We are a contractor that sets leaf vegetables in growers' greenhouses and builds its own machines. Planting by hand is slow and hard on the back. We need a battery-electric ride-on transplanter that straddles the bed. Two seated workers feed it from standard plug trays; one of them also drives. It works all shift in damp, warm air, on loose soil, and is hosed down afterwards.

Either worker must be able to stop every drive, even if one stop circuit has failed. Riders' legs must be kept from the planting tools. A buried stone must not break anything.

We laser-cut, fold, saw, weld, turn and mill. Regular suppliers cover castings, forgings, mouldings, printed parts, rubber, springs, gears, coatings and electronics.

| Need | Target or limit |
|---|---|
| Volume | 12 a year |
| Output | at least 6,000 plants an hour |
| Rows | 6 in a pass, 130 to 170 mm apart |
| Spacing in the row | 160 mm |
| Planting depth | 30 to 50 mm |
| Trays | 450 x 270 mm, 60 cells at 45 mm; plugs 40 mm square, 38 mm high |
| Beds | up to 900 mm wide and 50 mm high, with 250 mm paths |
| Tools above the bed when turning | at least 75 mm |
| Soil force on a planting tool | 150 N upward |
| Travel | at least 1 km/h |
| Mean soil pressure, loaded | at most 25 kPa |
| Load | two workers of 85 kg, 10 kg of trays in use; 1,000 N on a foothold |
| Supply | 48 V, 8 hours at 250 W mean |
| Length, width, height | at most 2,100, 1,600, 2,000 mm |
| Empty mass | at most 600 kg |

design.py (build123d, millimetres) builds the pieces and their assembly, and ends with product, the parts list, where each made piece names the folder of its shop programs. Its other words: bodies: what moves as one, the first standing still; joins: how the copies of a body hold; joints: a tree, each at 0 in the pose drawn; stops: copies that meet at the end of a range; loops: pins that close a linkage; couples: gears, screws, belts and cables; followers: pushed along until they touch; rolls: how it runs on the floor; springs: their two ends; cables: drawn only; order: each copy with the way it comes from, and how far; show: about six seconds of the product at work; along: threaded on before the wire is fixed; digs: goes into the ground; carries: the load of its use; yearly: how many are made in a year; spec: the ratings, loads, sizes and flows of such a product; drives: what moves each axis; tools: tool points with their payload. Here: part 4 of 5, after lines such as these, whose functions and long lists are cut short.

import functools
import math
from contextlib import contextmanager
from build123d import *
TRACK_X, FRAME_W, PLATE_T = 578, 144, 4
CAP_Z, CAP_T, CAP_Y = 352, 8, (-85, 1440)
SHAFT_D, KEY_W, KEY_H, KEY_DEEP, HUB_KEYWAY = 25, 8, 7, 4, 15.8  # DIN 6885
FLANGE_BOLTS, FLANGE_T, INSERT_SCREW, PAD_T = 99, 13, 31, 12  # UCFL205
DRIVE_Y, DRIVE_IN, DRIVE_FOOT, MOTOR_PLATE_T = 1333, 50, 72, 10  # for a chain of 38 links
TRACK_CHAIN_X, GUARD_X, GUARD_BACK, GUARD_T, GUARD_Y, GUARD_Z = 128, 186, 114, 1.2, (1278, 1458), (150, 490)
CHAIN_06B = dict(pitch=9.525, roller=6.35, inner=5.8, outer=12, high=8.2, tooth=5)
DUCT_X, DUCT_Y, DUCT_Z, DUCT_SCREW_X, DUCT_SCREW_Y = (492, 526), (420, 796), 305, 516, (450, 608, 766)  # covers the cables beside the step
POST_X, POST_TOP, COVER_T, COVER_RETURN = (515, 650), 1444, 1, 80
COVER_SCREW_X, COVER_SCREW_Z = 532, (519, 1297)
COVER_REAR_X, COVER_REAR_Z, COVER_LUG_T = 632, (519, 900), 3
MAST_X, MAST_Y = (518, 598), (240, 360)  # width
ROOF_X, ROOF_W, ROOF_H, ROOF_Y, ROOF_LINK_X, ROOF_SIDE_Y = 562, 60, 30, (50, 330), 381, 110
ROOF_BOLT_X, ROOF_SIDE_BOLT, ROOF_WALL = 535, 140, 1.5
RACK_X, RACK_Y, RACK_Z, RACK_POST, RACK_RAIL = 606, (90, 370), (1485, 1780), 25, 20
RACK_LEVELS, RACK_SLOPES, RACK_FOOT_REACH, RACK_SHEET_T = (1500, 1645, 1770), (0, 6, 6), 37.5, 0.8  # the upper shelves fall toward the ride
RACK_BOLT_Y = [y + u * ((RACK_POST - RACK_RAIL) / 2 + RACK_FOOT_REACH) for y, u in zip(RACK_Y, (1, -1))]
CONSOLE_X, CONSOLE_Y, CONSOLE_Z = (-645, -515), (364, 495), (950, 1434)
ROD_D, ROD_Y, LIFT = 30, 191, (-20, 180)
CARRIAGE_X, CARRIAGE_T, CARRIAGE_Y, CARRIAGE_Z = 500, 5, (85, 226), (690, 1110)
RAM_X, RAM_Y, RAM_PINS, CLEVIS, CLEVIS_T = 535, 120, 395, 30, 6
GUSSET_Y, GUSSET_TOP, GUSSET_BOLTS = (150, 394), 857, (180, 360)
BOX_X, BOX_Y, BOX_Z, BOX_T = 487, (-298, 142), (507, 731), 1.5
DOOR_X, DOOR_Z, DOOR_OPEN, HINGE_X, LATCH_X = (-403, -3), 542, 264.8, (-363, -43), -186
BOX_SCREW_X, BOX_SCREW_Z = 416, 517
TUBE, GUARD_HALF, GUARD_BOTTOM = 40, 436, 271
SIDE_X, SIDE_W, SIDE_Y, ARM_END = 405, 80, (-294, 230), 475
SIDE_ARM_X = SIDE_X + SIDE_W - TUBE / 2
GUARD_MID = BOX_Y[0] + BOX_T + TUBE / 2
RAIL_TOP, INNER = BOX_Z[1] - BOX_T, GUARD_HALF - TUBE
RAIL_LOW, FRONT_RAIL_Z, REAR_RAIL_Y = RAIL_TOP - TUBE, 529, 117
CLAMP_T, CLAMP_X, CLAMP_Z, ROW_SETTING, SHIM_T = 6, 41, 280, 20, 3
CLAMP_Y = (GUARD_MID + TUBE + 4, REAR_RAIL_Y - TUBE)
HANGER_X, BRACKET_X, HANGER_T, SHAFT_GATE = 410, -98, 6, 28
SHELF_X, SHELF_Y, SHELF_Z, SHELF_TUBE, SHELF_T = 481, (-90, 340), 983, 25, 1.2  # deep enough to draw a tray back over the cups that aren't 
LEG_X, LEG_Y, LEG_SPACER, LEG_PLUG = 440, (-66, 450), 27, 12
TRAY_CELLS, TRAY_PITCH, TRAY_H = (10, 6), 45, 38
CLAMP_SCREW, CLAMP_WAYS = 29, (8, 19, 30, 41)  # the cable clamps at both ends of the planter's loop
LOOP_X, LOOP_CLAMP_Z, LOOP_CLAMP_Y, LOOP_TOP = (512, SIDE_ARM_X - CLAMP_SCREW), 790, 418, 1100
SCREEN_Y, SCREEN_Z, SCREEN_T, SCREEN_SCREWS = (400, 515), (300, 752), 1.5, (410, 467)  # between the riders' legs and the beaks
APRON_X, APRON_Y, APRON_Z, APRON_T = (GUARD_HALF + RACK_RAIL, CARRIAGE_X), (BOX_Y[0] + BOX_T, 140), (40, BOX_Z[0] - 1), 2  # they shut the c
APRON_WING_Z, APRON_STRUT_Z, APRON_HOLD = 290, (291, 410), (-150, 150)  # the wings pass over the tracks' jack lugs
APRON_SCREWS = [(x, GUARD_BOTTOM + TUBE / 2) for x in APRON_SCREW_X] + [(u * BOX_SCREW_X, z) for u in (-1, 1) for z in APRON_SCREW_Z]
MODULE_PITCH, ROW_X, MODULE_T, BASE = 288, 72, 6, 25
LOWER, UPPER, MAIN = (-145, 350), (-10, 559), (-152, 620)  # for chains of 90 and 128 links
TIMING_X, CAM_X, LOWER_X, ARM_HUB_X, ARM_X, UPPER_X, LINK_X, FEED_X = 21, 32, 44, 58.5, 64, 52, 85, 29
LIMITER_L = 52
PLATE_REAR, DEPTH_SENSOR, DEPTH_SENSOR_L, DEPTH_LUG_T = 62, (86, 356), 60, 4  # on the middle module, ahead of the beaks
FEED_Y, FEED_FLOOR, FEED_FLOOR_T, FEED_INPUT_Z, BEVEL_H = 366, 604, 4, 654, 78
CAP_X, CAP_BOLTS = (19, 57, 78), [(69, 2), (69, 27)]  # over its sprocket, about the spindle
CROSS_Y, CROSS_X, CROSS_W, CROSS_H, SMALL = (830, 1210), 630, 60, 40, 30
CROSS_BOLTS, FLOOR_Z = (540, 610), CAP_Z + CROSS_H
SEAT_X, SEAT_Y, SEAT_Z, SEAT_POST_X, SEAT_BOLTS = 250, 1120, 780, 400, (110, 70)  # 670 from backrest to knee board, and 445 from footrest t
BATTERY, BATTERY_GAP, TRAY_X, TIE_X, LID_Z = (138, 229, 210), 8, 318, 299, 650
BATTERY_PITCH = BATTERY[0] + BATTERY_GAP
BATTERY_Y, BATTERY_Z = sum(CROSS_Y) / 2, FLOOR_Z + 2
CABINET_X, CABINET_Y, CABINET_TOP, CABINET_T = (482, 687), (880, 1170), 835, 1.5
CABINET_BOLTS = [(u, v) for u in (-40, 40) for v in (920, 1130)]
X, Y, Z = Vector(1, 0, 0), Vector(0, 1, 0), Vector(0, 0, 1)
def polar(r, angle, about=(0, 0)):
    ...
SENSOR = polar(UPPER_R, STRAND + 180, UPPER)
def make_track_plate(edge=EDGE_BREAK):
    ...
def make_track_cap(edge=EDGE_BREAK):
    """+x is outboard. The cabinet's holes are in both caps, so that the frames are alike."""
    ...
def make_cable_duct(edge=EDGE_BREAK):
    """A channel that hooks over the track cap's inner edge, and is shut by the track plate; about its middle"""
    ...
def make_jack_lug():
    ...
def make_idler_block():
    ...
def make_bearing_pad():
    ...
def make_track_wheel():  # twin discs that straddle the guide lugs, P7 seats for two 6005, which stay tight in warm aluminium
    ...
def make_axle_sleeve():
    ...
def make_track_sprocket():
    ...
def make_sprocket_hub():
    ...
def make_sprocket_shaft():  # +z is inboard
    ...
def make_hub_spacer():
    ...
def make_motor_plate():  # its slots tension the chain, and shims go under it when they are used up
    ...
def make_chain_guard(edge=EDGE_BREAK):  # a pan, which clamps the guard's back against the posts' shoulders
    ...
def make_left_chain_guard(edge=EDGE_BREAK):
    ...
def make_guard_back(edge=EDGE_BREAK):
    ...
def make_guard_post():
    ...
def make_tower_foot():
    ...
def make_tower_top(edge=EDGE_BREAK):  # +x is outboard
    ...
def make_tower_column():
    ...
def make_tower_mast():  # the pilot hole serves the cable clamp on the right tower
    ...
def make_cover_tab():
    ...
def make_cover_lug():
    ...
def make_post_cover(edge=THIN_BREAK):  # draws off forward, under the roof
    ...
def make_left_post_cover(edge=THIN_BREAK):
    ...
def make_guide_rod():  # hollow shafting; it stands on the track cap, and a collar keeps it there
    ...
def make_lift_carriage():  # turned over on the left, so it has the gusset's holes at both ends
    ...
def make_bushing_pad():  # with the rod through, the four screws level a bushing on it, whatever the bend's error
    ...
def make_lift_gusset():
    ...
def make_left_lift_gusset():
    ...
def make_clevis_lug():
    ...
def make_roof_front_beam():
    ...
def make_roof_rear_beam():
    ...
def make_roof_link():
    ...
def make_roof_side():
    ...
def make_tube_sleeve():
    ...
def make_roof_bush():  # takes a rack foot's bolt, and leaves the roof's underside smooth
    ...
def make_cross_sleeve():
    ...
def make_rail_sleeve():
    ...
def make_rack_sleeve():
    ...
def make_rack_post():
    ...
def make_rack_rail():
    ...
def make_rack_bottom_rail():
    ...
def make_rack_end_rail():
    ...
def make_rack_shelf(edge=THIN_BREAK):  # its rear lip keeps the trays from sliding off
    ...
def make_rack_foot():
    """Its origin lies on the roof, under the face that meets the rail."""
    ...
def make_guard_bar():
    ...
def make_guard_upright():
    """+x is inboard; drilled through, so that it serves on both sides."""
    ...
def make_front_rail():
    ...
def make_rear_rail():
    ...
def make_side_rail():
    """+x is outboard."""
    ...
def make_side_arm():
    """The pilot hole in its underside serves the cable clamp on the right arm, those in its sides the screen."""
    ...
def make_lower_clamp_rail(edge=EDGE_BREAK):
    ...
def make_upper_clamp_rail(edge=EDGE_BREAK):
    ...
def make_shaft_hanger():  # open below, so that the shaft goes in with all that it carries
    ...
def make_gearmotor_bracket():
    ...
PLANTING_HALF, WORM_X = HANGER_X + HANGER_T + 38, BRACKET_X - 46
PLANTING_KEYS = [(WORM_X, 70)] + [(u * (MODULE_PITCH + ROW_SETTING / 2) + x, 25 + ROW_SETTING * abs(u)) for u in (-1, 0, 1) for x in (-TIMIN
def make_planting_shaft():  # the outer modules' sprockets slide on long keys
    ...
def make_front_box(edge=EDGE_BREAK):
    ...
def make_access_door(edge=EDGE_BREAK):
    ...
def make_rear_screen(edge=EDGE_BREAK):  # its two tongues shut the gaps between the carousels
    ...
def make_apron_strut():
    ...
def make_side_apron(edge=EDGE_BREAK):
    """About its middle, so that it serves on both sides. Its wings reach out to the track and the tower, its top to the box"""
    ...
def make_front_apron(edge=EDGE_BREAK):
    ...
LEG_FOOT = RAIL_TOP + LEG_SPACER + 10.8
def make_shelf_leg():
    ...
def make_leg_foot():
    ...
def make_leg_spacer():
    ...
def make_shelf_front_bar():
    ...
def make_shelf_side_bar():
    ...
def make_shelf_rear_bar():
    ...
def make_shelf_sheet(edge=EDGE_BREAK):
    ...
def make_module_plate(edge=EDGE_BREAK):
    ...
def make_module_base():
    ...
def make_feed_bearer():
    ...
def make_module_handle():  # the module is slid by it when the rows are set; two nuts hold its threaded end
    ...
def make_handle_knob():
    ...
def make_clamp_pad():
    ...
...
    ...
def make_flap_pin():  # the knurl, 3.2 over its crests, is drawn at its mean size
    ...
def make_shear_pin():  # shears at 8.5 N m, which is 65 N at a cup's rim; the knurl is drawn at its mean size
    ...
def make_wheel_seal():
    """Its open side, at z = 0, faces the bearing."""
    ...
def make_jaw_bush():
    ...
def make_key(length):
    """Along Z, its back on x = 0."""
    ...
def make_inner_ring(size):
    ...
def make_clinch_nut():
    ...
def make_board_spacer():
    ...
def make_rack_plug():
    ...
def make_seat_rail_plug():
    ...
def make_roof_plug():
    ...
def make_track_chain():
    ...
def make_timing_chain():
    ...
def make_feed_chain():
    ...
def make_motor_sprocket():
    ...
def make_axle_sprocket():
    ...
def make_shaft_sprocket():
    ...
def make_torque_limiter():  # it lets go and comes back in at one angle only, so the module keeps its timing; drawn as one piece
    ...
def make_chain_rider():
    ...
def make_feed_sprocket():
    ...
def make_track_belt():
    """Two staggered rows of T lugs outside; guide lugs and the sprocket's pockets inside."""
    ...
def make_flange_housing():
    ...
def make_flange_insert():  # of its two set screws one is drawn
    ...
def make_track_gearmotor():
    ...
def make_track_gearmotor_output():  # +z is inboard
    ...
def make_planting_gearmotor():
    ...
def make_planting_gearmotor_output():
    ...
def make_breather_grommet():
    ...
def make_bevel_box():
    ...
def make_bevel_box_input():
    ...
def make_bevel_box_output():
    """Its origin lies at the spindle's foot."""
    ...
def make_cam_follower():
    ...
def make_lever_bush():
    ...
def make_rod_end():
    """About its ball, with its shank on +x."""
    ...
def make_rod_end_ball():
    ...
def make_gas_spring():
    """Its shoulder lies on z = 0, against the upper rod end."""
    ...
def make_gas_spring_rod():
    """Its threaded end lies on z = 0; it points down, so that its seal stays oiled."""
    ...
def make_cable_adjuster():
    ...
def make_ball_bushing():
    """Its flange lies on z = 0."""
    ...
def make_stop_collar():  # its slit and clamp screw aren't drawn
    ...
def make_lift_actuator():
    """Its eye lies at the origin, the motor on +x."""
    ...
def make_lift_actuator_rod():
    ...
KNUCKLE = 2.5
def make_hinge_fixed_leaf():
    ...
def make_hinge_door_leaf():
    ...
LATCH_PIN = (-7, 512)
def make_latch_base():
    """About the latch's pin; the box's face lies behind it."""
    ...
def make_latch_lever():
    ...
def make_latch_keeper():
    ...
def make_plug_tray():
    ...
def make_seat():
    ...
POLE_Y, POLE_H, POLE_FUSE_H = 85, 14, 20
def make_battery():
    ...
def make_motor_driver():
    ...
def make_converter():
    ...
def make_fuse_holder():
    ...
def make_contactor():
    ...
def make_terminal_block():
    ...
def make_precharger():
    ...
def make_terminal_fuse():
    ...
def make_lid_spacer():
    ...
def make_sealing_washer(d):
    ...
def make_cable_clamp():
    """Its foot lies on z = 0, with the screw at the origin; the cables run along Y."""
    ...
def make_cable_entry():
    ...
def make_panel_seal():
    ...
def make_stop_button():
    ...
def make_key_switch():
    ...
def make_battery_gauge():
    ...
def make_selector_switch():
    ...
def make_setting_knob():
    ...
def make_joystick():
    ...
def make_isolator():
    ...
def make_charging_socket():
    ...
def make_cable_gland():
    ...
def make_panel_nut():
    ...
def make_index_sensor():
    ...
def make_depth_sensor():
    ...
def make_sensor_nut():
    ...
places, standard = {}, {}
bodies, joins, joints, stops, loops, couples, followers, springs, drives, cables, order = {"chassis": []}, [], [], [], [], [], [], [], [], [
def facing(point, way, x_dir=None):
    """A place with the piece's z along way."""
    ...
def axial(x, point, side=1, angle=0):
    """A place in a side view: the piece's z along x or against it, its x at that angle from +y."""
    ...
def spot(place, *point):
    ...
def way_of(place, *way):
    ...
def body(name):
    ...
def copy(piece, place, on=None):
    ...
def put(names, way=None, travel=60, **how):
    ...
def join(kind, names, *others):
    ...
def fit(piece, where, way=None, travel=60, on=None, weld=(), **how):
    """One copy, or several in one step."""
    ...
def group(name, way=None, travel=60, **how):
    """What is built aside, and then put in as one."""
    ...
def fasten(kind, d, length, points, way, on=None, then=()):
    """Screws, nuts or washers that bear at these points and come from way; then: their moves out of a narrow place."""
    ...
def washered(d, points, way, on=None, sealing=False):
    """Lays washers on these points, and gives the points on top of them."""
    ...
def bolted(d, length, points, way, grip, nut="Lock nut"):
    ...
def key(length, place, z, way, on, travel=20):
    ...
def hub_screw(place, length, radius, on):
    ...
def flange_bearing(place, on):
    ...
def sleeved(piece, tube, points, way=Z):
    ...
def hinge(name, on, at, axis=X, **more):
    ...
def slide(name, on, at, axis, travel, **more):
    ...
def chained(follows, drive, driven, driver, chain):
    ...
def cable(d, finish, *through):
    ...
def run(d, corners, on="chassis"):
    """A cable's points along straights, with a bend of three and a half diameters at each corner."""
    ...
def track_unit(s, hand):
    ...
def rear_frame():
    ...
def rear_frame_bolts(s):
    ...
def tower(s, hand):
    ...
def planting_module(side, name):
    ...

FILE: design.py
def planter():
    with group("planter", -Y, 820), body("planter"):
        bar = fit("Guard bar", facing((-GUARD_HALF, GUARD_MID, GUARD_BOTTOM + TUBE / 2), X, Z))
        uprights = [fit("Guard upright", facing((s * (INNER + TUBE / 2), GUARD_MID, GUARD_BOTTOM), Z, -s * X), Z, weld=bar) for s in (-1, 1)]
        front = fit("Front rail", facing((-INNER, GUARD_MID, FRONT_RAIL_Z), X, Z), -Y, weld=uprights)
        sides = [fit("Side rail", facing((s * (SIDE_X + SIDE_W / 2), SIDE_Y[0], RAIL_TOP - TUBE / 2), Y, s * X), Z, weld=u) for s, u in zip((-1, 1), uprights)]
        rear = fit("Rear rail", facing((-SIDE_X, REAR_RAIL_Y, RAIL_TOP - TUBE / 2), X), Z, weld=sides)
        fit("Lower clamp rail", Pos(0, CLAMP_Y[0], CLAMP_Z - CLAMP_T), Y, weld=bar)
        fit("Upper clamp rail", Pos(0, CLAMP_Y[1], RAIL_LOW - CLAMP_T), -Z, weld=rear)
        for s, upright in zip((-1, 1), uprights):
            fit("Apron strut", [facing((s * (GUARD_HALF + RACK_RAIL / 2), SIDE_Y[0], z), Y, s * X) for z in APRON_STRUT_Z], s * X, weld=upright)
        for s, side in zip((-1, 1), sides):
            fit("Shaft hanger", axial(s * (HANGER_X + HANGER_T / 2) - HANGER_T / 2, MAIN), -Z, weld=side)
            arm = fit("Side arm", facing((s * SIDE_ARM_X, SIDE_Y[1], RAIL_TOP - TUBE / 2), Y), Y, weld=side)
            for tube, leg_x, leg_y, bolt_y in zip((side, arm), (LEG_X, SIDE_ARM_X), LEG_Y, GUSSET_BOLTS):
                sleeved("Rail sleeve", tube, [(s * leg_x, leg_y, RAIL_LOW), (s * SIDE_ARM_X, bolt_y, RAIL_LOW)])
        fit("Gearmotor bracket", axial(BRACKET_X, MAIN), Y, weld=front)

        planting = hinge("planting", "planter", (0, *MAIN))
        carriers = ["left hubs", planting, "right hubs"]
        seats = [(axial(u * MODULE_PITCH - TIMING_X, MAIN, -1), axial(u * MODULE_PITCH + FEED_X, MAIN)) for u in (-1, 0, 1)]
        with group("planting drive", path=[-130 * Z, 700 * Y]):
            shaft, over = fit("Planting shaft", axial(0, MAIN), on=planting), PLANTING_HALF + 60
            for at, length in PLANTING_KEYS:
                key(length, axial(0, MAIN), at, Y, planting)
            limiter = lambda k, way: fit("Torque limiter", seats[k][0], way, over, carriers[k])
            sprocket = lambda k, way: fit("Shaft sprocket", seats[k][1], way, over, carriers[k])
            middle = limiter(1, -X), sprocket(1, X)
            motor = [copy("Planting gearmotor", Pos(WORM_X, *MAIN) * Rot(-90, 0, 0)), copy("Planting gearmotor output", axial(WORM_X, MAIN), planting)]
            put(motor, -X, over)
            hubs = [(sprocket(0, -X), limiter(0, -X))[::-1], middle, (limiter(2, X), sprocket(2, X))]
        for s in (-1, 1):
            bolted(12, 40, flange_bearing(axial(s * (HANGER_X + HANGER_T), MAIN, s), planting), s * X, WASHERS[12][2] + FLANGE_T + HANGER_T)
        fasten("Bolt", 8, 16, [(BRACKET_X + HANGER_T, *polar(42.5, 45 + 90 * k, MAIN)) for k in range(4)], X)
        drives.append({"joint": planting, "by": motor, "rated": 40, "peak": 80, "speed": 180, "brake": True})  # the reducer's rating at 3000 rpm, and twice that for moments; the motor could give 64
        modules = [planting_module(u, name) for u, name in ((-1, "left"), (0, "middle"), (1, "right"))]
        for (x0, module, cranks, feed), pair, (timing_hub, feed_hub), on in zip(modules, seats, hubs, carriers):
            screws = [hub_screw(place, length, SHAFT_D / 2, on)[0] for place, length in zip(pair, (LIMITER_L, 25))]
            if x0:
                slide(on, planting, (x0, *MAIN), x0 / MODULE_PITCH * X, [0, ROW_SETTING], holds_by=[screws[0], shaft])
                loops.append({"between": [on, module], "at": (x0, *MAIN), "axis": X})
            chain = fit("Timing chain", axial(x0 - TIMING_X - CHAIN_06B["tooth"] / 2, (0, 0)), on=module, in_place="threaded")
            for name, sprocket in cranks:
                chained(name, planting, sprocket, timing_hub, chain)
            chained(feed[0], planting, feed[1], feed_hub, fit("Feed chain", axial(x0 + FEED_X + CHAIN_06B["tooth"] / 2, (0, 0)), on=module, in_place="threaded"))
            with body(module):
                fit("Sprocket cap", Pos(x0, FEED_Y, 0), Y, 160)
                bolted(5, 16, [(x0 + u, FEED_Y + v, FEED_FLOOR + FEED_FLOOR_T + GUARD_T) for u, v in CAP_BOLTS], Z, GUARD_T + FEED_FLOOR_T)
        for s in (-1, 1):
            fit("Side apron", Pos(0, sum(APRON_Y) / 2, 0) * Rot(0, 0, 90 - 90 * s), s * X)
            fasten("Tapping screw", 4.8, 13, [(s * (APRON_X[0] + APRON_T), sum(APRON_Y) / 2 + v, z) for v in APRON_HOLD for z in APRON_STRUT_Z], s * X)
    with body("planter"):
        bolted(12, 65, [(s * SIDE_ARM_X, y, RAIL_TOP) for s in (-1, 1) for y in GUSSET_BOLTS], Z, TUBE + CARRIAGE_T)
        fit("Rear screen", Pos(0, 0, 0), path=[30 * Y, 700 * Z])
        for s in (-1, 1):
            fasten("Tapping screw", 4.8, 13, [(s * (SIDE_X + SIDE_W + SCREEN_T), y, RAIL_TOP - TUBE / 2) for y in SCREEN_SCREWS], s * X)
    return front


def box_and_shelf(front_rail):
    y0, z1 = BOX_Y[0], BOX_Z[1]
    pin, latch_at = (y0 - KNUCKLE, z1 + KNUCKLE), Pos(LATCH_X, y0 + LATCH_PIN[0], LATCH_PIN[1])
    with group("front box", -Y, 460):
        box = fit("Front box", Pos(0, 0, 0))
        door = fit("Access door", facing((0, y0 + BOX_T, 0), -Y), -Y, on="door")
        for x in HINGE_X:
            leaves = [copy("Hinge fixed leaf", Pos(x, *pin)), copy("Hinge door leaf", Pos(x, *pin) * Rot(90, 0, 0) * Rot(0, 0, 180), "door")]
            put(leaves, Z - Y)
            join("weld", leaves[0], box)
            join("weld", leaves[1], door)
        keeper = fit("Latch keeper", latch_at, -Y, on="door", weld=door)
        latch = [copy("Latch base", latch_at), copy("Latch lever", latch_at, "latch")]
        put(latch, -Y)
        join("weld", latch[0], box)
    hinge("latch", "planter", latch_at.position, range=[0, 85], holds_by=[latch[1], keeper])
    hinge("door", "planter", (0, *pin), range=[-DOOR_OPEN, 0], after={"latch": 85}, holds_by="hand")
    stops.extend([{"joint": "door", "at": 0, "between": [door, front_rail]}, {"joint": "door", "at": -DOOR_OPEN, "between": [keeper, box]}])
    fasten("Tapping screw", 4.8, 13, [(u * BOX_SCREW_X, y0, BOX_SCREW_Z) for u in (-1, 0, 1)], -Y)

    feet, level = [(s * x, y) for s in (-1, 1) for x, y in zip((LEG_X, SIDE_ARM_X), LEG_Y)], SHELF_Z - SHELF_TUBE / 2
    fit("Leg spacer", [Pos(*p, RAIL_TOP) for p in feet], Z)
    fasten("Nut", 12, 0, [(*p, RAIL_TOP + LEG_SPACER) for p in feet], Z)
    with group("shelf", -Y, 600):
        front = fit("Shelf front bar", facing((-SHELF_X, LEG_Y[0], level), X))
        sides = fit("Shelf side bar", [facing((s * SIDE_ARM_X, LEG_Y[0] + SHELF_TUBE / 2, level), Y) for s in (-1, 1)], Y, weld=front)
        rear = fit("Shelf rear bar", facing((SHELF_TUBE / 2 - SIDE_ARM_X, SHELF_Y[1] - 30, level), X), Z, weld=sides)
        for p, bar in zip(feet, (front, sides[0], front, sides[1])):
            fit("Leg foot", Pos(*p, LEG_FOOT), -Z, weld=fit("Shelf leg", Pos(*p, LEG_FOOT + LEG_PLUG), -Z, weld=bar))
        sheet = fit("Shelf sheet", Pos(0, 0, SHELF_Z), Z, weld=[front, rear])
    for s, pair in zip((-1, 1), (feet[:2], feet[2:])):
        fasten("Bolt", 12, 90, [(*p, RAIL_LOW) for p in pair], -Z, then=[-20 * s * X, -550 * Z])  # past the apron struts
    fit("Front apron", facing((0, APRON_Y[0], 0), -Y), -Y)
    fasten("Tapping screw", 4.8, 13, [(x, APRON_Y[0] - APRON_T, z) for x, z in APRON_SCREWS], -Y)
    w, d = (n * TRAY_PITCH for n in TRAY_CELLS)
    for k in range(2):
        join("rests", fit("Plug tray", Pos(SHELF_X - w / 2 - k * (w + 1), SHELF_Y[0] + 8 + d / 2, SHELF_Z + SHELF_T), Z), sheet)


def post_covers():
    for s, piece in ((-1, "Left post cover"), (1, "Post cover")):
        with group(piece.lower(), -Y, MAST_Y[1] + 20):
            cover = fit(piece, Pos(0, 0, 0))
            join("press", fit("Clinch nut", [facing((s * COVER_REAR_X, MAST_Y[1] - COVER_T, z), -Y) for z in COVER_REAR_Z], path=[-10 * Y, -s * 150 * X]), cover)
        fasten("Button screw", 5, 8, [(s * COVER_SCREW_X, 0, z) for z in COVER_SCREW_Z], -Y)
        fasten("Button screw", 5, 8, [(s * COVER_REAR_X, MAST_Y[1] + COVER_LUG_T, z) for z in COVER_REAR_Z], Y)


def roof_and_rack():
    level, top = POST_TOP + ROOF_H / 2, POST_TOP + ROOF_H
    with group("roof", Z):
        front = fit("Roof front beam", facing((-ROOF_X, ROOF_Y[0], level), X))
        links = fit("Roof link", [facing((s * ROOF_LINK_X, ROOF_Y[0] + ROOF_W / 2, level), Y) for s in (-1, 1)], Y, weld=front)
        rear = fit("Roof rear beam", facing((-ROOF_X, ROOF_Y[1], level), X), Y, weld=links)
        sides = fit("Roof side", [facing((s * (ROOF_X + ROOF_W / 2), ROOF_SIDE_Y, level), Y) for s in (-1, 1)], Z, weld=rear)
        for s, side, link in zip((-1, 1), sides, links):
            for tube, x, y in ((front, ROOF_BOLT_X, ROOF_Y[0]), (rear, ROOF_BOLT_X, ROOF_Y[1]), (side, ROOF_X + ROOF_W / 2, ROOF_SIDE_BOLT)):
                sleeved("Tube sleeve", tube, [(s * x, y, POST_TOP)])
            for tube, y in zip((link, rear), RACK_BOLT_Y):
                sleeved("Roof bush", tube, [(s * ROOF_LINK_X, y, POST_TOP)])
        for s, side in zip((-1, 1), sides):
            join("press", fit("Roof plug", facing((s * ROOF_X, ROOF_Y[0], level), s * X), s * X, 20), front)
            join("press", fit("Roof plug", facing((s * (ROOF_X + ROOF_W / 2), ROOF_SIDE_Y, level), -Y), -Y, 20), side)
    points = [Vector(s * x, y, top) for s in (-1, 1) for x, y in (*[(ROOF_BOLT_X, y) for y in ROOF_Y], (ROOF_X + ROOF_W / 2, ROOF_SIDE_BOLT))]
    fasten("Bolt", 8, 40, washered(8, points, Z), Z)

    ys, x = (RACK_Y[0] + RACK_POST / 2, RACK_Y[1] - RACK_POST / 2), RACK_X - RACK_POST / 2
    feet = [Pos(s * ROOF_LINK_X, y + u * RACK_RAIL / 2, top) * Rot(0, 0, 90 + 90 * u) for s in (-1, 1) for y, u in zip(ys, (-1, 1))]
    fit("Rack foot", feet, Z)
    fasten("Bolt", 8, 16, washered(8, [spot(foot, 0, RACK_FOOT_REACH, 3) for foot in feet], Z), Z)
    with group("rack", Z):
        posts, rails, half = {}, [[] for _ in RACK_LEVELS], (ys[1] - ys[0]) / 2
        levels = [Pos(0, sum(ys) / 2, z - half * math.tan(math.radians(slope))) * Rot(-slope, 0, 0) for z, slope in zip(RACK_LEVELS, RACK_SLOPES)]
        posts[-1, 0] = fit("Rack post", Pos(-x, ys[0], RACK_Z[0]))
        end = fit("Rack end rail", facing((-x, RACK_Y[0] + RACK_POST, RACK_LEVELS[0]), Y), Y, weld=posts[-1, 0])
        posts[-1, 1] = fit("Rack post", Pos(-x, ys[1], RACK_Z[0]), Y, weld=end)
        for k, y in enumerate(ys):
            for n, (level, slope) in enumerate(zip(levels, RACK_SLOPES)):
                place = level * facing((RACK_POST - RACK_X, (2 * k - 1) * half / math.cos(math.radians(slope)), 0), X)
                rails[n].append(fit("Rack rail" if n else "Rack bottom rail", place, X, weld=posts[-1, k]))
            sleeved("Rack sleeve", rails[0][k], [(s * ROOF_LINK_X, y - RACK_RAIL / 2, RACK_LEVELS[0]) for s in (-1, 1)], Y)
            posts[1, k] = fit("Rack post", Pos(x, y, RACK_Z[0]), X, weld=[pair[k] for pair in rails])
        fit("Rack end rail", facing((x, RACK_Y[0] + RACK_POST, RACK_LEVELS[0]), Y), X, weld=[posts[1, 0], posts[1, 1]])
        for level, pair in zip(levels, rails):
            fit("Rack shelf", level * Pos(0, 0, RACK_RAIL / 2), way_of(level, 0, -1, 0), 300, weld=pair)
        for (s, k), post in posts.items():
            join("press", fit("Rack plug", Pos(s * x, ys[k], RACK_Z[1]), Z, 20), post)
    for k, way in enumerate((-Y, Y)):
        points = [spot(foot, 0, -3, RACK_LEVELS[0] - top) for foot in feet[k::2]]
        fasten("Button screw", 6, 35, points, way)
        fasten("Lock nut", 6, 0, [p - (RACK_RAIL + 3) * way for p in points], -way, then=[60 * X - 40 * way, -100 * Z])


def panel_mounted(piece, point, way, t):
    fit("Panel seal", facing(point, way), way)
    fit(piece, facing(point, way), way)
    fit("Panel nut", facing(Vector(point) - way * t, -way), -way, 45)


def electrics():
    for k in range(4):
        x = (1.5 - k) * BATTERY_PITCH
        fit("Battery", Pos(x, BATTERY_Y, BATTERY_Z), -X, 650)
        if k < 3:
            fit("Battery spacer", axial(x - BATTERY[0] / 2 - BATTERY_GAP, (BATTERY_Y, BATTERY_Z)), -X, 650)
    top = BATTERY_Z + BATTERY[2]
    with group("battery clamp", -X, 650):
        sleeved("Tube sleeve", fit("Battery clamp", facing((-TRAY_X - 4, BATTERY_Y, top + SMALL / 2), X)), [(s * TIE_X, BATTERY_Y, top) for s in (-1, 1)])
    fasten("Threaded rod", 8, 265, [(s * TIE_X, BATTERY_Y, top + SMALL + 11.5) for s in (-1, 1)], Z)
    for z, way in ((FLOOR_Z, -Z), (top + SMALL, Z)):
        fasten("Lock nut", 8, 0, [(s * TIE_X, BATTERY_Y, z) for s in (-1, 1)], way)
    poles = [Vector((k - 1.5) * BATTERY_PITCH, BATTERY_Y + v * POLE_Y, top + POLE_H) for k in range(4) for v in (1, -1)]
    fasten("Bolt", 6, 10, poles[:-1], Z)
    fit("Terminal fuse", Pos(poles[-1]), Z, 20)
    fasten("Bolt", 6, 30, [poles[-1] + POLE_FUSE_H * Z], Z)
    seats = fit("Seat", [Pos(s * SEAT_X, SEAT_Y, SEAT_Z) for s in (-1, 1)], Z)
    fasten("Bolt", 8, 45, [(s * SEAT_X + u * SEAT_BOLTS[0], SEAT_Y + v * SEAT_BOLTS[1], SEAT_Z - SMALL) for s in (-1, 1) for u in (-1, 1) for v in (-1, 1)], -Z)
    fit("Battery lid", Pos(0, BATTERY_Y, FLOOR_Z), -X, 650)
    for u in (-1, 1):
        fasten("Tapping screw", 4.8, 13, [(s * TIE_X, BATTERY_Y + u * (TRAY_HALF + 1), FLOOR_Z + LID_SCREW_Z) for s in (-1, 1)], u * Y)

    face = MOUNT_X + MOUNT_T
    with group("cabinet", Z, 500):
        shell = fit("Cabinet body", Pos(0, 0, 0))
        ends = fit("Cabinet floor", Pos(0, 0, CAP_Z), -Z, weld=shell), fit("Cabinet roof", Pos(0, 0, CABINET_TOP - 2), Z, weld=shell)
        for way, side in zip((Y, -Y), SIDE_SCREWS):
            join("press", fit("Clinch nut", [axial(OPEN_X - CABINET_T, p, -1) for p in side], path=[-10 * X, 40 * way, 80 * X]), shell)
        for k, (p, end) in enumerate(zip(SILL_SCREWS, ends)):
            with group(f"sill {k + 1}", X):
                sill = fit("Cabinet sill", axial(OPEN_X - CABINET_T, p, 1, 180 * k))
                join("press", fit("Clinch nut", axial(OPEN_X - CABINET_T, p, -1), -X), sill)
            join("weld", sill, shell, end)
        with group("mounting plate", path=[30 * X, -20 * Z, 230 * X]):
            fit("Mounting plate", axial(MOUNT_X, (0, 0)))
            for (kind, at), piece in zip(MOUNTED, ["Motor driver"] * 3 + ["Converter", "Fuse holder", "Contactor", "Terminal block", "Precharger"]):
                fit(piece, axial(face, at), X)
                fasten("Cap screw", 4, 8, [(face + 3, *p) for p in shifted(FIXINGS[kind], at)], X)
            fit("Board spacer", [axial(face, p) for p in shifted(BOARD_HOLES, BOARD)], X)
            fit("Controller board", axial(face + BOARD_LIFT, BOARD), X)
            fasten("Cap screw", 3, 16, [(face + BOARD_LIFT + 1.6, *p) for p in shifted(BOARD_HOLES, BOARD)], X)
        fasten("Button screw", 5, 8, washered(5, [(CABINET_X[0], *p) for p in MOUNT_SCREWS], -X, sealing=True), -X)
        fit("Cable entry", axial(CABINET_X[0] - 5, ENTRY), -X)
        fasten("Tapping screw", 4.8, 13, [(CABINET_X[0] - 5, *p) for p in shifted(ENTRY_SCREWS, ENTRY)], -X)
        panel_mounted("Isolator", (ISOLATOR[0], CABINET_Y[1], ISOLATOR[1]), Y, CABINET_T)
        panel_mounted("Charging socket", (CHARGER[0], CABINET_Y[1], CHARGER[1]), Y, CABINET_T)
        panel_mounted("Stop button", (*CABINET_STOP, CABINET_TOP), Z, 2)
    feet = [Vector(TRACK_X + u, v, CAP_Z + 2) for u, v in CABINET_BOLTS]
    fit("Sealing washer M8", [Pos(p) for p in feet], path=[40 * Z, 200 * X])
    fasten("Bolt", 8, 12, [p + SEALING_WASHER_T * Z for p in feet], Z, then=[25 * Z, 200 * X])
    fit("Lid gasket", axial(OPEN_X, (0, 0)), X)
    fit("Lid spacer", [axial(OPEN_X, p) for p in LID_SCREWS], X)
    fit("Cabinet lid", axial(LID_X, (0, 0)), X)
    fasten("Button screw", 5, 8, washered(5, [(CABINET_X[1], *p) for p in LID_SCREWS], X, sealing=True), X)

    for place, on in ((facing((LOOP_X[0] + CLAMP_SCREW, MAST_Y[1], LOOP_CLAMP_Z), Y), "chassis"), (facing((SIDE_ARM_X, LOOP_CLAMP_Y, RAIL_LOW), -Z), "planter")):
        fit("Cable clamp", place, way_of(place, 0, 0, 1), 30, on)
        fasten("Tapping screw", 4.8, 13, [spot(place, 0, 0, 4)], way_of(place, 0, 0, 1), on)
    for s in (-1, 1):
        fit("Cable duct", Pos(0, sum(DUCT_Y) / 2, 0) * Rot(0, 0, 90 - 90 * s), Z)
        fasten("Button screw", 5, 8, [(s * DUCT_SCREW_X, y, CAP_Z + GUARD_T) for y in DUCT_SCREW_Y], Z)

    join("glue", fit("Console gasket", facing((0, CONSOLE_BACK + GASKET_T, 0), -Y), Y, 150), "Console back-1")
    with group("console", Y, 150):
        shell = fit("Console body", Pos(0, 0, 0))
        fit("Console side", axial(CONSOLE_X[0], (0, 0)), -X, weld=shell)
        fit("Console floor", Pos(0, 0, CONSOLE_Z[0]), -Z, weld=shell)
        fit("Console roof", Pos(0, 0, CONSOLE_Z[1] - 2), Z, weld=shell)
        for piece, u, z in CONTROLS:
            panel_mounted(piece, (CONSOLE_MID + u, CONSOLE_Y[1], z), Y, CABINET_T)
        for p in CONSOLE_GLANDS:
            panel_mounted("Cable gland", (*p, CONSOLE_Z[0]), -Z, 2)
    fasten("Button screw", 5, 10, washered(5, [(CONSOLE_MID, CONSOLE_Y[1], z) for z in CONSOLE_POSTS], Y, sealing=True), Y)
    return seats


with group("left track unit"):
    belts = [track_unit(-1, "left")]
rear_frame()
rear_frame_bolts(-1)
with group("right track unit", X, 300):
    belts.append(track_unit(1, "right"))
rear_frame_bolts(1)
slide("lift", "chassis", (TRACK_X, ROD_Y, sum(CARRIAGE_Z) / 2), Z, LIFT, moves="planter")
tower(-1, "left")
tower(1, "right")
front_rail = planter()
with body("planter"):
    box_and_shelf(front_rail)
roof_and_rack()
seats = electrics()
post_covers()


# The fixed runs are tied to the frames, and pass the steps in the two ducts; ties, ring lugs and pole caps aren't drawn
# Supply rails
#   48 V, 60 A: four batteries in series > 80 A fuse on the pole > isolator > 60 A fuse > contactor > three motor drivers; 10 mm2.
#   48 V, 10 A: contactor > 10 mm2 > 10 A fuse > converter; 1.5 mm2.   48 V, 15 A: the isolator's battery side > 10 mm2 > 15 A fuse > charging socket; 2.5 mm2.
#   48 V, 3 A: the isolator's load side > 10 mm2 > 3 A fuse > cabinet stop button > terminal 1 > console stop button > key switch > terminal 2 > precharger > contactor coil; terminal 3 is the gauge's minus.
#     The precharger fills the drivers' capacitors through 22 ohms (2.2 A at most), and closes the contactor at 90 % of the battery's voltage, which bears 9 W on the bus.
#     The three idle drivers take 4.5 W, and let it rise to 95 %. The converter stays off until the coil's voltage reaches its remote-on input.
#   24 V, 10 A: converter > controller board > lift bridges, index and depth sensors.   5 V, 0.5 A: the board's regulator > controller, joystick, knobs, Hall sensors.
# Stops, in two channels
#   A stop button's first contact drops the contactor. Its second lies in the 5 V enable loop, with the other button's and the switch in the driver's seat.
#   That loop feeds the three drivers' enable inputs and those of the two lift bridges directly. Either channel cuts all drives, and the brakes fall.
# Loads
#   Track motors, 20 A (40 peak), and planting motor, 10 A (13 peak, to spare its reducer): each its driver, by its "power" cable (3 x 4 and 3 x 2.5 mm2); encoder and brake by its "signal" cable.
#     All three reverse, so a jam can be backed out.
#   Lift actuators, 2.5 A each: an H-bridge each on the board, ramped and limited to 3.5 A, by the "ram" cables, which bring their Hall counts back. They hold the depth sensor's reading while it plants.
#     The planting driver is commanded only while the lift stands at 75 mm or less and the depth sensor finds the planter at most 20 mm above its height for 43 mm holes.
#   Index sensor, depth sensor and seat switch: board inputs, by "sensor", "depth" and "seat". Joystick, knobs, selectors and the console button's second contact: by "console".
#   Stop buttons' first contacts, key and gauge: by "interlock".

def wire(d, colour, *corners):
    cable(d, f"{colour} rubber", *run(d, corners))


def jumper(d, colour, a, b, out):
    """From terminal to terminal by way of the plane x = out."""
    wire(d, colour, a, (out, *a[1:]), (out, *b[1:]), b)

def from_cabinet(name, inside, inner_x, outer_x, outside, colour="black", on_planter=()):
    """From a terminal in the cabinet, through its grommet, and on outside."""
    u, v, d = ENTRY_HOLES[name]
    grommet = (ENTRY[0] + u, ENTRY[1] + v)
    points = run(d, [*inside, (inner_x, *grommet), (outer_x, *grommet), *outside])
    cable(d, f"{colour} rubber", *points, *(run(d, on_planter, "planter") if on_planter else []))


DUCT_WAY, DUCT_LEVELS = DUCT_X[0] + 7.5, (311, 320, 329, 336, 343)  # the cables lie one above the other


def to_right_duct(name, level, x=432):
    """Down from its grommet, and forward along the track plate, under the cabinet and the cross tube."""
    y = ENTRY[0] + ENTRY_HOLES[name][0]
    return [(x, y, DUCT_LEVELS[level]), (DUCT_WAY, y + x - DUCT_WAY, DUCT_LEVELS[level])]


def to_left_duct(name, level):
    """Down from its grommet, and across behind the front cross tube, under the bearers."""
    x, y, z = 396 - 3 * level, CROSS_Y[0] + CROSS_W / 2 + 6 + 5 * level, CAP_Z + 2
    return [(x, ENTRY[0] + ENTRY_HOLES[name][0], z), (x, y, z), (-400, y, z), (-455, y, DUCT_LEVELS[level]), (-DUCT_WAY, y, DUCT_LEVELS[level])]


def harness():
    face, pole_z = MOUNT_X + MOUNT_T, BATTERY_Z + BATTERY[2] + POLE_H / 2
    plug = {name: (face + BOARD_LIFT + 1.6 + (12 if v < 0 else 7), BOARD[0] + u, BOARD[1] + v) for name, (u, v) in PLUGS.items()}
    to_plug = lambda name, x: [plug[name], (x, *plug[name][1:])]
    driver = lambda k, u, v: (face + 95, DRIVERS[k][0] + u, DRIVERS[k][1] + v)
    under_driver = lambda k, x: (x, DRIVERS[k][0] + 12, DRIVERS[k][1] - 60)
    fuse = lambda u, way: (face + 30, FUSE[0] + 14 * u, FUSE[1] + {60: 20, 10: -20, 15: 7, 3: -7}[way])
    precharger = lambda u: (face + 28, PRECHARGER[0] + u, PRECHARGER[1])
    contactor = lambda u, v: (face + 62, CONTACTOR[0] + u, CONTACTOR[1] + v)
    converter = lambda u, v: (face + 36, CONVERTER[0] + u, CONVERTER[1] + v)
    behind = lambda at, u, y=CABINET_Y[1] - 42: (at[0] + u, y, at[1])
    stop = lambda u, z=CABINET_TOP - 42: (CABINET_STOP[0] + u, CABINET_STOP[1], z)

    pole = lambda k, u, v: ((k - 1.5) * BATTERY_PITCH + 9 * u, BATTERY_Y + v * POLE_Y, pole_z)
    for k, v in enumerate((1, -1, 1)):
        wire(7, "red", pole(k, 1, v), pole(k + 1, -1, v))
    front = BATTERY_Y - POLE_Y
    fused, terminal = (1.5 * BATTERY_PITCH + 11, front, pole_z + (POLE_H + POLE_FUSE_H) / 2), lambda k, v: (face + 18, TERMINALS[0] + 12 * (k - 2), TERMINALS[1] + v)
    from_cabinet("plus", [behind(ISOLATOR, 5), behind(ISOLATOR, 5, 1058)], 630, 410, [(360, front, fused[2]), fused], "red")
    from_cabinet("minus", [driver(2, 0, 20), (612, DRIVERS[2][0], 595)], 612, 420,
                 [(350, front + 36, pole_z), (-130, front + 36, pole_z), (-170, front, pole_z), pole(0, 1, -1)])
    wire(7, "red", behind(ISOLATOR, -5), behind(ISOLATOR, -5, FUSE[0] - 14), fuse(-1, 60))
    feed = (ISOLATOR[0] - 5, fuse(-1, 3)[2] + 10)
    wire(7, "red", behind(feed, 0), behind(feed, 0, FUSE[0] - 24), (570, FUSE[0] - 24, fuse(-1, 3)[2]), (550, *fuse(-1, 3)[1:]), fuse(-1, 3))
    jumper(7, "red", fuse(1, 60), contactor(14, -4), 580)
    jumper(7, "red", contactor(-12, -16), driver(2, 12, 48), 612)
    for k in range(2):
        jumper(5, "red", driver(k, 0, 48), driver(k + 1, -12, 48), 606)
        jumper(5, "black", driver(k, 0, 20), driver(k + 1, -12, 20), 606)
    jumper(7, "red", contactor(0, -24), fuse(-1, 10), 590)
    jumper(3, "red", fuse(1, 10), converter(14, 34), 566)
    jumper(3, "black", driver(2, 14, 20), converter(-14, 34), 598)
    jumper(6, "grey", converter(0, 14), plug["supply"], 560)
    tap = (ISOLATOR[0], fuse(-1, 15)[2] + 6)
    wire(7, "red", behind(tap, 4), behind(tap, 4, FUSE[0] - 22), (560, *fuse(-1, 15)[1:]), fuse(-1, 15))
    wire(4, "red", behind(CHARGER, 5), behind(CHARGER, 5, 1105), (602, 1105, fuse(1, 15)[2]), (560, *fuse(1, 15)[1:]), fuse(1, 15))
    wire(4, "black", behind(CHARGER, -5), behind(CHARGER, -5, DRIVERS[2][0] + 14), driver(2, 14, 10))
    for k, name in enumerate(("planter", "left", "right")):
        jumper(4, "grey", plug[f"{name} driver"], driver(k, 10, -10), 640)
    wire(2, "red", fuse(1, 3), (576, *fuse(1, 3)[1:]), (576, 1000, 700), stop(6, 740), stop(6))
    wire(3, "grey", plug["stop"], (CABINET_STOP[0], *plug["stop"][1:]), (CABINET_STOP[0], CABINET_STOP[1] + 6, plug["stop"][2]), (CABINET_STOP[0], CABINET_STOP[1] + 6, CABINET_TOP - 42))
    wire(2, "red", stop(-6), stop(-6, 720), (550, *terminal(1, 5)[1:]), terminal(1, 5))
    jumper(2, "red", terminal(2, 5), precharger(15), 530)
    jumper(2, "red", precharger(5), contactor(-12, 20), 570)
    jumper(2, "red", precharger(-5), driver(0, -12, 48), 598)
    jumper(2, "black", precharger(-15), driver(0, -12, 20), 602)
    jumper(2, "black", terminal(3, 5), contactor(12, 12), 564)
    jumper(2, "black", contactor(12, 20), converter(-14, 24), 574)
    wire(2, "red", contactor(-12, 12), (559, *contactor(-12, 12)[1:]), (559, 1140, 760), (559, 1140, 620), (559, *converter(14, 24)[1:]), converter(14, 24))

    for s, hand, k in ((-1, "left", 1), (1, "right", 2)):
        for kind, inner_x, x, y, z in (("power", 535, 512, 1166, 398), ("signal", 565, 526, 1150, 396)):
            turn = 432 if kind == "power" else 452
            across = [(turn, y, z), (-x, y, z), (-x, 1262, z)] if s < 0 else [(turn, y + 30, 440), (x, 1262, 500)]
            from_cabinet(f"{hand} {kind}", [under_driver(k, inner_x)], inner_x, turn, [*across, (s * x, 1262, 605), (s * x, DRIVE_Y - 8, 605)])
        way_in = to_left_duct("left ram", 0) if s < 0 else to_right_duct("right ram", 0, 422)
        from_cabinet(f"{hand} ram", to_plug(f"{hand} ram", 660), 660, way_in[0][0],
                     [*way_in, (s * DUCT_WAY, 200, DUCT_LEVELS[0]), (s * DUCT_WAY, 200, 423), (s * 552, 200, 423), (s * 552, RAM_Y + 21.5, 423)])

    post, rail, under = CROSS_Y[1] - SMALL / 2 - 4, SEAT_Y + SEAT_BOLTS[1] - SMALL / 2 - 5, SEAT_Z - 20
    from_cabinet("seat", to_plug("seat", 676), 676, 462, [(462, 1110, 500), (SEAT_POST_X, post, 560), (SEAT_POST_X, post, under - 50), (SEAT_POST_X - 40, rail, under),
                                                          (-SEAT_X, rail, under), (-SEAT_X, SEAT_Y, under), (-SEAT_X, SEAT_Y, SEAT_Z)])

    control = lambda k, u=0, y=CONSOLE_Y[1] - 42: (CONSOLE_MID + CONTROLS[k][1] + u, y, CONTROLS[k][2])
    for name, inside, inner_x, level, (gx, gy), k in (("console", to_plug("console", 650), 650, 2, CONSOLE_GLANDS[0], 7),
                                                      ("interlock", [terminal(2, -4), (668, *terminal(2, -4)[1:])], 668, 4, CONSOLE_GLANDS[1], 0)):
        way_in, mast, x = to_left_duct(name, level), MAST_Y[1] + 5 * level, -540 - 6 * level
        from_cabinet(name, inside, inner_x, way_in[0][0], [*way_in, (-DUCT_WAY, mast, DUCT_LEVELS[level]), (-DUCT_WAY, mast, 400), (x, mast, 450), (x, mast, 790),
                                                           (gx, gy, 870), (gx, gy, CONSOLE_Z[0] + 60), control(k, 0, gy), control(k)])
    for a, b in ((0, 1), (1, 2), (7, 5), (5, 3), (7, 6), (6, 4), (3, 4), (2, 0)):
        wire(3, "grey", control(a, 6), control(a, 6, 436), control(b, -6, 436), control(b, -6))

    sensor_top = Vector(0, *DEPTH_SENSOR) + DEPTH_SENSOR_L / 2 * Z
    for k, (name, inside, inner_x, y, end) in enumerate((
            ("planter power", [under_driver(0, 535)], 535, 10, [(WORM_X, 10, 708), (WORM_X, 10, MAIN[1] - 10)]),
            ("planter signal", [under_driver(0, 565)], 565, 28, [(WORM_X, 28, 708), (WORM_X, 28, MAIN[1] - 10)]),
            ("sensor", to_plug("sensor", 622), 622, SENSOR[0], [(-38, SENSOR[0], 708), (-38, *SENSOR), (MODULE_T / 2 - 16, *SENSOR)]),
            ("depth", to_plug("depth", 642), 642, 40, [(-9, 40, 708), (-9, 40, 520), sensor_top + (-9, 0, 60), sensor_top + 25 * Z, sensor_top]))):
        way_in, (fixed, riding), mast, under = to_right_duct(name, k + 1), LOOP_X, MAST_Y[1] + CLAMP_WAYS[k], RAIL_LOW - CLAMP_WAYS[-1 - k]
        top, back = LOOP_TOP - 12 * k, SCREEN_Y[1] - 12 - 10 * k
        loop = [(fixed, mast, top), (fixed, back, top), (riding, back, top), (riding, back, top - 80)]  # slack for the whole lift
        from_cabinet(name, inside, inner_x, way_in[0][0], [*way_in, (DUCT_WAY, mast, DUCT_LEVELS[k + 1]), (DUCT_WAY, mast, 420), (fixed, mast, 500), *loop],
                     on_planter=[(riding, back, 740), (riding, back, under), (riding, y, under), (385, y, under), (335, y, 708), *end])


harness()


def copies(piece, shape):
    return [place * shape for place in places[piece]]


if __name__ == "__main__":
    assembly = Compound(children=[
        *copies("Track belt", make_track_belt()),  # Track belt
        *copies("Sprocket hub", make_sprocket_hub()),  # Sprocket hub
        *copies("Track sprocket", make_track_sprocket()),  # Track sprocket
        *copies("Track wheel", make_track_wheel()),  # Track wheel
        *copies("Axle sleeve", make_axle_sleeve()),  # Axle sleeve
        *copies("Wheel seal", make_wheel_seal()),  # Wheel seal
        *copies("Track cap", make_track_cap()),  # Track cap
        *copies("Track plate", make_track_plate()),  # Track plate
        *copies("Jack lug", make_jack_lug()),  # Jack lug
        *copies("Bearing pad", make_bearing_pad()),  # Bearing pad
        *copies("Guard post", make_guard_post()),  # Guard post
        *copies("Idler block", make_idler_block()),  # Idler block
        *copies("Sprocket shaft", make_sprocket_shaft()),  # Sprocket shaft
        *copies("Hub spacer", make_hub_spacer()),  # Hub spacer
        *copies("Flange housing", make_flange_housing()),  # Flange housing
        *copies("Flange insert", make_flange_insert()),  # Flange insert
        *copies("Motor plate", make_motor_plate()),  # Motor plate
        *copies("Track gearmotor", make_track_gearmotor()),  # Track gearmotor
        *copies("Track gearmotor output", make_track_gearmotor_output()),  # Track gearmotor output
        *copies("Guard back", make_guard_back()),  # Guard back
        *copies("Axle sprocket", make_axle_sprocket()),  # Axle sprocket
        *copies("Motor sprocket", make_motor_sprocket()),  # Motor sprocket
        *copies("Track chain", make_track_chain()),  # Track chain
        *copies("Left chain guard", make_left_chain_guard()),  # Left chain guard
        *copies("Cross tube", make_cross_tube()),  # Cross tube
        *copies("Battery bearer", make_battery_bearer()),  # Battery bearer
        *copies("Frame brace", make_frame_brace()),  # Frame brace
        *copies("Footrest arm", make_footrest_arm()),  # Footrest arm
        *copies("Footrest", make_footrest()),  # Footrest
        *copies("Battery tray", make_battery_tray()),  # Battery tray
        *copies("Cross sleeve", make_cross_sleeve()),  # Cross sleeve
        *copies("Seat post", make_seat_post()),  # Seat post
        *copies("Seat rail", make_seat_rail()),  # Seat rail
        *copies("Seat runner", make_seat_runner()),  # Seat runner
        *copies("Knee post", make_knee_post()),  # Knee post
        *copies("Knee rail", make_knee_rail()),  # Knee rail
        *copies("Knee board", make_knee_board()),  # Knee board
        *copies("Seat rail plug", make_seat_rail_plug()),  # Seat rail plug
        *copies("Tube sleeve", make_tube_sleeve()),  # Tube sleeve
        *copies("Chain guard", make_chain_guard()),  # Chain guard
        *copies("Tower foot", make_tower_foot()),  # Tower foot
        *copies("Clevis lug", make_clevis_lug()),  # Clevis lug
        *copies("Tower column", make_tower_column()),  # Tower column
        *copies("Tower mast", make_tower_mast()),  # Tower mast
        *copies("Tower top", make_tower_top()),  # Tower top
        *copies("Cover tab", make_cover_tab()),  # Cover tab
        *copies("Cover lug", make_cover_lug()),  # Cover lug
        *copies("Console back", make_console_back()),  # Console back
        *copies("Console post", make_console_post()),  # Console post
        *copies("Lift carriage", make_lift_carriage()),  # Lift carriage
        *copies("Left lift gusset", make_left_lift_gusset()),  # Left lift gusset
        *copies("Bushing pad", make_bushing_pad()),  # Bushing pad
        *copies("Ball bushing", make_ball_bushing()),  # Ball bushing
        *copies("Stop collar", make_stop_collar()),  # Stop collar
        *copies("Guide rod", make_guide_rod()),  # Guide rod
        *copies("Lift actuator", make_lift_actuator()),  # Lift actuator
        *copies("Lift actuator rod", make_lift_actuator_rod()),  # Lift actuator rod
        *copies("Lift gusset", make_lift_gusset()),  # Lift gusset
        *copies("Guard bar", make_guard_bar()),  # Guard bar
        *copies("Guard upright", make_guard_upright()),  # Guard upright
        *copies("Front rail", make_front_rail()),  # Front rail
        *copies("Side rail", make_side_rail()),  # Side rail
        *copies("Rear rail", make_rear_rail()),  # Rear rail
        *copies("Lower clamp rail", make_lower_clamp_rail()),  # Lower clamp rail
        *copies("Upper clamp rail", make_upper_clamp_rail()),  # Upper clamp rail
        *copies("Apron strut", make_apron_strut()),  # Apron strut
        *copies("Shaft hanger", make_shaft_hanger()),  # Shaft hanger
        *copies("Side arm", make_side_arm()),  # Side arm
        *copies("Rail sleeve", make_rail_sleeve()),  # Rail sleeve
        *copies("Gearmotor bracket", make_gearmotor_bracket()),  # Gearmotor bracket
        *copies("Planting shaft", make_planting_shaft()),  # Planting shaft
        *copies("Torque limiter", make_torque_limiter()),  # Torque limiter
        *copies("Shaft sprocket", make_shaft_sprocket()),  # Shaft sprocket
        *copies("Planting gearmotor", make_planting_gearmotor()),  # Planting gearmotor
        *copies("Planting gearmotor output", make_planting_gearmotor_output()),  # Planting gearmotor output
        *copies("Module plate", make_module_plate()),  # Module plate
        *copies("Module base", make_module_base()),  # Module base
        *copies("Clamp pad", make_clamp_pad()),  # Clamp pad
        *copies("Module handle", make_module_handle()),  # Module handle
        *copies("Handle knob", make_handle_knob()),  # Handle knob
        *copies("Lever axle", make_lever_axle()),  # Lever axle
        *copies("Sheath stop", make_sheath_stop()),  # Sheath stop
        *copies("Wire anchor", make_wire_anchor()),  # Wire anchor
        *copies("Feed bearer", make_feed_bearer()),  # Feed bearer
        *copies("Feed floor", make_feed_floor()),  # Feed floor
        *copies("Drop chute", make_drop_chute()),  # Drop chute
        *copies("Deck post", make_deck_post()),  # Deck post
        *copies("Chain tunnel", make_chain_tunnel()),  # Chain tunnel
        *copies("Feed hoop", make_feed_hoop()),  # Feed hoop
        *copies("Flap deck", make_flap_deck()),  # Flap deck
        *copies("Lower housing", make_lower_housing()),  # Lower housing
        *copies("Lower crankshaft", make_lower_crankshaft()),  # Lower crankshaft
        *copies("Short spacer", make_short_spacer()),  # Short spacer
        *copies("Timing sprocket", make_timing_sprocket()),  # Timing sprocket
        *copies("Cam spacer", make_cam_spacer()),  # Cam spacer
        *copies("Upper housing", make_upper_housing()),  # Upper housing
        *copies("Upper crankshaft", make_upper_crankshaft()),  # Upper crankshaft
        *copies("Crank spacer", make_crank_spacer()),  # Crank spacer
        *copies("Tensioner sleeve", make_tensioner_sleeve()),  # Tensioner sleeve
        *copies("Chain tensioner", make_chain_tensioner()),  # Chain tensioner
        *copies("Slot washer", make_slot_washer()),  # Slot washer
        *copies("Chain rider", make_chain_rider()),  # Chain rider
        *copies("Cam lever", make_cam_lever()),  # Cam lever
        *copies("Lever bush", make_lever_bush()),  # Lever bush
        *copies("Cam follower", make_cam_follower()),  # Cam follower
        *copies("Cable adjuster", make_cable_adjuster()),  # Cable adjuster
        *copies("Jaw cam", make_jaw_cam()),  # Jaw cam
        *copies("Lower crank", make_lower_crank()),  # Lower crank
        *copies("Lower crank pin", make_lower_crank_pin()),  # Lower crank pin
        *copies("Shaft washer", make_shaft_washer()),  # Shaft washer
        *copies("Upper crank", make_upper_crank()),  # Upper crank
        *copies("Upper crank pin", make_upper_crank_pin()),  # Upper crank pin
        *copies("Beak tube", make_beak_tube()),  # Beak tube
        *copies("Jaw sleeve", make_jaw_sleeve()),  # Jaw sleeve
        *copies("Hopper half", make_hopper_half()),  # Hopper half
        *copies("Planting arm", make_planting_arm()),  # Planting arm
        *copies("Arm hub", make_arm_hub()),  # Arm hub
        *copies("Arm spacer", make_arm_spacer()),  # Arm spacer
        *copies("Beak stop", make_beak_stop()),  # Beak stop
        *copies("Jaw shell", make_jaw_shell()),  # Jaw shell
        *copies("Finger cheek", make_finger_cheek()),  # Finger cheek
        *copies("Pull bar", make_pull_bar()),  # Pull bar
        *copies("Jaw bush", make_jaw_bush()),  # Jaw bush
        *copies("Jaw pin", make_jaw_pin()),  # Jaw pin
        *copies("Fork cheek", make_fork_cheek()),  # Fork cheek
        *copies("Pressed jaw spring", make_pressed_jaw_spring()),  # Pressed jaw spring
        *copies("Gas spring", make_gas_spring()),  # Gas spring
        *copies("Gas spring rod", make_gas_spring_rod()),  # Gas spring rod
        *copies("Rod end", make_rod_end()),  # Rod end
        *copies("Rod end ball", make_rod_end_ball()),  # Rod end ball
        *copies("Shoulder screw", make_shoulder_screw()),  # Shoulder screw
        *copies("Jaw spring", make_jaw_spring()),  # Jaw spring
        *copies("Bevel box", make_bevel_box()),  # Bevel box
        *copies("Breather grommet", make_breather_grommet()),  # Breather grommet
        *copies("Bevel box input", make_bevel_box_input()),  # Bevel box input
        *copies("Bevel box output", make_bevel_box_output()),  # Bevel box output
        *copies("Feed sprocket", make_feed_sprocket()),  # Feed sprocket
        *copies("Feed spindle", make_feed_spindle()),  # Feed spindle
        *copies("Cup rest", make_cup_rest()),  # Cup rest
        *copies("Cup carrier", make_cup_carrier()),  # Cup carrier
        *copies("Feed cup", make_feed_cup()),  # Feed cup
        *copies("Plain flap", make_plain_flap()),  # Plain flap
        *copies("Flap pin", make_flap_pin()),  # Flap pin
        *copies("Tailed flap", make_tailed_flap()),  # Tailed flap
        *copies("Shear pin", make_shear_pin()),  # Shear pin
        *copies("Clamp shim", make_clamp_shim()),  # Clamp shim
        *copies("Sensor lug", make_sensor_lug()),  # Sensor lug
        *copies("Index sensor", make_index_sensor()),  # Index sensor
        *copies("Depth sensor", make_depth_sensor()),  # Depth sensor
        *copies("Sensor nut", make_sensor_nut()),  # Sensor nut
        *copies("Timing chain", make_timing_chain()),  # Timing chain
        *copies("Feed chain", make_feed_chain()),  # Feed chain
        *copies("Sprocket cap", make_sprocket_cap()),  # Sprocket cap
        *copies("Side apron", make_side_apron()),  # Side apron
        *copies("Rear screen", make_rear_screen()),  # Rear screen
        *copies("Front box", make_front_box()),  # Front box
        *copies("Access door", make_access_door()),  # Access door
        *copies("Hinge fixed leaf", make_hinge_fixed_leaf()),  # Hinge fixed leaf
        *copies("Hinge door leaf", make_hinge_door_leaf()),  # Hinge door leaf
        *copies("Latch keeper", make_latch_keeper()),  # Latch keeper
        *copies("Latch base", make_latch_base()),  # Latch base
        *copies("Latch lever", make_latch_lever()),  # Latch lever
        *copies("Leg spacer", make_leg_spacer()),  # Leg spacer
        *copies("Shelf front bar", make_shelf_front_bar()),  # Shelf front bar
        *copies("Shelf side bar", make_shelf_side_bar()),  # Shelf side bar
        *copies("Shelf rear bar", make_shelf_rear_bar()),  # Shelf rear bar
        *copies("Shelf leg", make_shelf_leg()),  # Shelf leg
        *copies("Leg foot", make_leg_foot()),  # Leg foot
        *copies("Shelf sheet", make_shelf_sheet()),  # Shelf sheet
        *copies("Front apron", make_front_apron()),  # Front apron
        *copies("Plug tray", make_plug_tray()),  # Plug tray
        *copies("Roof front beam", make_roof_front_beam()),  # Roof front beam
        *copies("Roof link", make_roof_link()),  # Roof link
        *copies("Roof rear beam", make_roof_rear_beam()),  # Roof rear beam
        *copies("Roof side", make_roof_side()),  # Roof side
        *copies("Roof bush", make_roof_bush()),  # Roof bush
        *copies("Roof plug", make_roof_plug()),  # Roof plug
        *copies("Rack foot", make_rack_foot()),  # Rack foot
        *copies("Rack post", make_rack_post()),  # Rack post
        *copies("Rack end rail", make_rack_end_rail()),  # Rack end rail
        *copies("Rack bottom rail", make_rack_bottom_rail()),  # Rack bottom rail
        *copies("Rack rail", make_rack_rail()),  # Rack rail
        *copies("Rack sleeve", make_rack_sleeve()),  # Rack sleeve
        *copies("Rack shelf", make_rack_shelf()),  # Rack shelf
        *copies("Rack plug", make_rack_plug()),  # Rack plug
        *copies("Battery", make_battery()),  # Battery
        *copies("Battery spacer", make_battery_spacer()),  # Battery spacer
        *copies("Battery clamp", make_battery_clamp()),  # Battery clamp
        *copies("Terminal fuse", make_terminal_fuse()),  # Terminal fuse
        *copies("Seat", make_seat()),  # Seat
        *copies("Battery lid", make_battery_lid()),  # Battery lid
        *copies("Cabinet body", make_cabinet_body()),  # Cabinet body
        *copies("Cabinet floor", make_cabinet_floor()),  # Cabinet floor
        *copies("Cabinet roof", make_cabinet_roof()),  # Cabinet roof
        *copies("Clinch nut", make_clinch_nut()),  # Clinch nut
        *copies("Cabinet sill", make_cabinet_sill()),  # Cabinet sill
        *copies("Mounting plate", make_mounting_plate()),  # Mounting plate
        *copies("Motor driver", make_motor_driver()),  # Motor driver
        *copies("Converter", make_converter()),  # Converter
        *copies("Fuse holder", make_fuse_holder()),  # Fuse holder
        *copies("Contactor", make_contactor()),  # Contactor
        *copies("Terminal block", make_terminal_block()),  # Terminal block
        *copies("Precharger", make_precharger()),  # Precharger
        *copies("Board spacer", make_board_spacer()),  # Board spacer
        *copies("Controller board", make_controller_board()),  # Controller board
        *copies("Sealing washer M5", make_sealing_washer(5)),  # Sealing washer M5
        *copies("Cable entry", make_cable_entry()),  # Cable entry
        *copies("Panel seal", make_panel_seal()),  # Panel seal
        *copies("Isolator", make_isolator()),  # Isolator
        *copies("Panel nut", make_panel_nut()),  # Panel nut
        *copies("Charging socket", make_charging_socket()),  # Charging socket
        *copies("Stop button", make_stop_button()),  # Stop button
        *copies("Sealing washer M8", make_sealing_washer(8)),  # Sealing washer M8
        *copies("Lid gasket", make_lid_gasket()),  # Lid gasket
        *copies("Lid spacer", make_lid_spacer()),  # Lid spacer
        *copies("Cabinet lid", make_cabinet_lid()),  # Cabinet lid
        *copies("Cable clamp", make_cable_clamp()),  # Cable clamp
        *copies("Cable duct", make_cable_duct()),  # Cable duct
        *copies("Console gasket", make_console_gasket()),  # Console gasket
        *copies("Console body", make_console_body()),  # Console body
        *copies("Console side", make_console_side()),  # Console side
        *copies("Console floor", make_console_floor()),  # Console floor
        *copies("Console roof", make_console_roof()),  # Console roof
        *copies("Key switch", make_key_switch()),  # Key switch
        *copies("Battery gauge", make_battery_gauge()),  # Battery gauge
        *copies("Selector switch", make_selector_switch()),  # Selector switch
        *copies("Setting knob", make_setting_knob()),  # Setting knob
        *copies("Joystick", make_joystick()),  # Joystick
        *copies("Cable gland", make_cable_gland()),  # Cable gland
        *copies("Left post cover", make_left_post_cover()),  # Left post cover
        *copies("Post cover", make_post_cover()),  # Post cover
        *copies("Bolt M10x25", make_bolt(10, 25)),  # Bolt M10x25
        *copies("Bolt M10x50", make_bolt(10, 50)),  # Bolt M10x50
        *copies("Bolt M12x150", make_bolt(12, 150)),  # Bolt M12x150
        *copies("Bolt M12x30", make_bolt(12, 30)),  # Bolt M12x30
        *copies("Bolt M12x40", make_bolt(12, 40)),  # Bolt M12x40
        *copies("Bolt M12x65", make_bolt(12, 65)),  # Bolt M12x65
        *copies("Bolt M12x90", make_bolt(12, 90)),  # Bolt M12x90
        *copies("Bolt M16x170", make_bolt(16, 170)),  # Bolt M16x170
        *copies("Bolt M16x200", make_bolt(16, 200)),  # Bolt M16x200
        *copies("Bolt M5x16", make_bolt(5, 16)),  # Bolt M5x16
        *copies("Bolt M6x10", make_bolt(6, 10)),  # Bolt M6x10
        *copies("Bolt M6x16", make_bolt(6, 16)),  # Bolt M6x16
        *copies("Bolt M6x25", make_bolt(6, 25)),  # Bolt M6x25
        *copies("Bolt M6x30", make_bolt(6, 30)),  # Bolt M6x30
        *copies("Bolt M6x65", make_bolt(6, 65)),  # Bolt M6x65
        *copies("Bolt M8x12", make_bolt(8, 12)),  # Bolt M8x12
        *copies("Bolt M8x16", make_bolt(8, 16)),  # Bolt M8x16
        *copies("Bolt M8x20", make_bolt(8, 20)),  # Bolt M8x20
        *copies("Bolt M8x40", make_bolt(8, 40)),  # Bolt M8x40
        *copies("Bolt M8x45", make_bolt(8, 45)),  # Bolt M8x45
        *copies("Bolt M8x55", make_bolt(8, 55)),  # Bolt M8x55
        *copies("Button screw M5x10", make_button_screw(5, 10)),  # Button screw M5x10
        *copies("Button screw M5x8", make_button_screw(5, 8)),  # Button screw M5x8
        *copies("Button screw M6x35", make_button_screw(6, 35)),  # Button screw M6x35
        *copies("Cap screw M3x16", make_cap_screw(3, 16)),  # Cap screw M3x16
        *copies("Cap screw M4x8", make_cap_screw(4, 8)),  # Cap screw M4x8
        *copies("Cap screw M5x10", make_cap_screw(5, 10)),  # Cap screw M5x10
        *copies("Cap screw M5x12", make_cap_screw(5, 12)),  # Cap screw M5x12
        *copies("Cap screw M6x30", make_cap_screw(6, 30)),  # Cap screw M6x30
        *copies("E clip 6", make_e_clip(6)),  # E clip 6
        *copies("E clip 8", make_e_clip(8)),  # E clip 8
        *copies("Inner ring 6005", make_inner_ring(6005)),  # Inner ring 6005
        *copies("Inner ring 6203", make_inner_ring(6203)),  # Inner ring 6203
        *copies("Inner ring 6902", make_inner_ring(6902)),  # Inner ring 6902
        *copies("Key 8x7x25", make_key(25)),  # Key 8x7x25
        *copies("Key 8x7x40", make_key(40)),  # Key 8x7x40
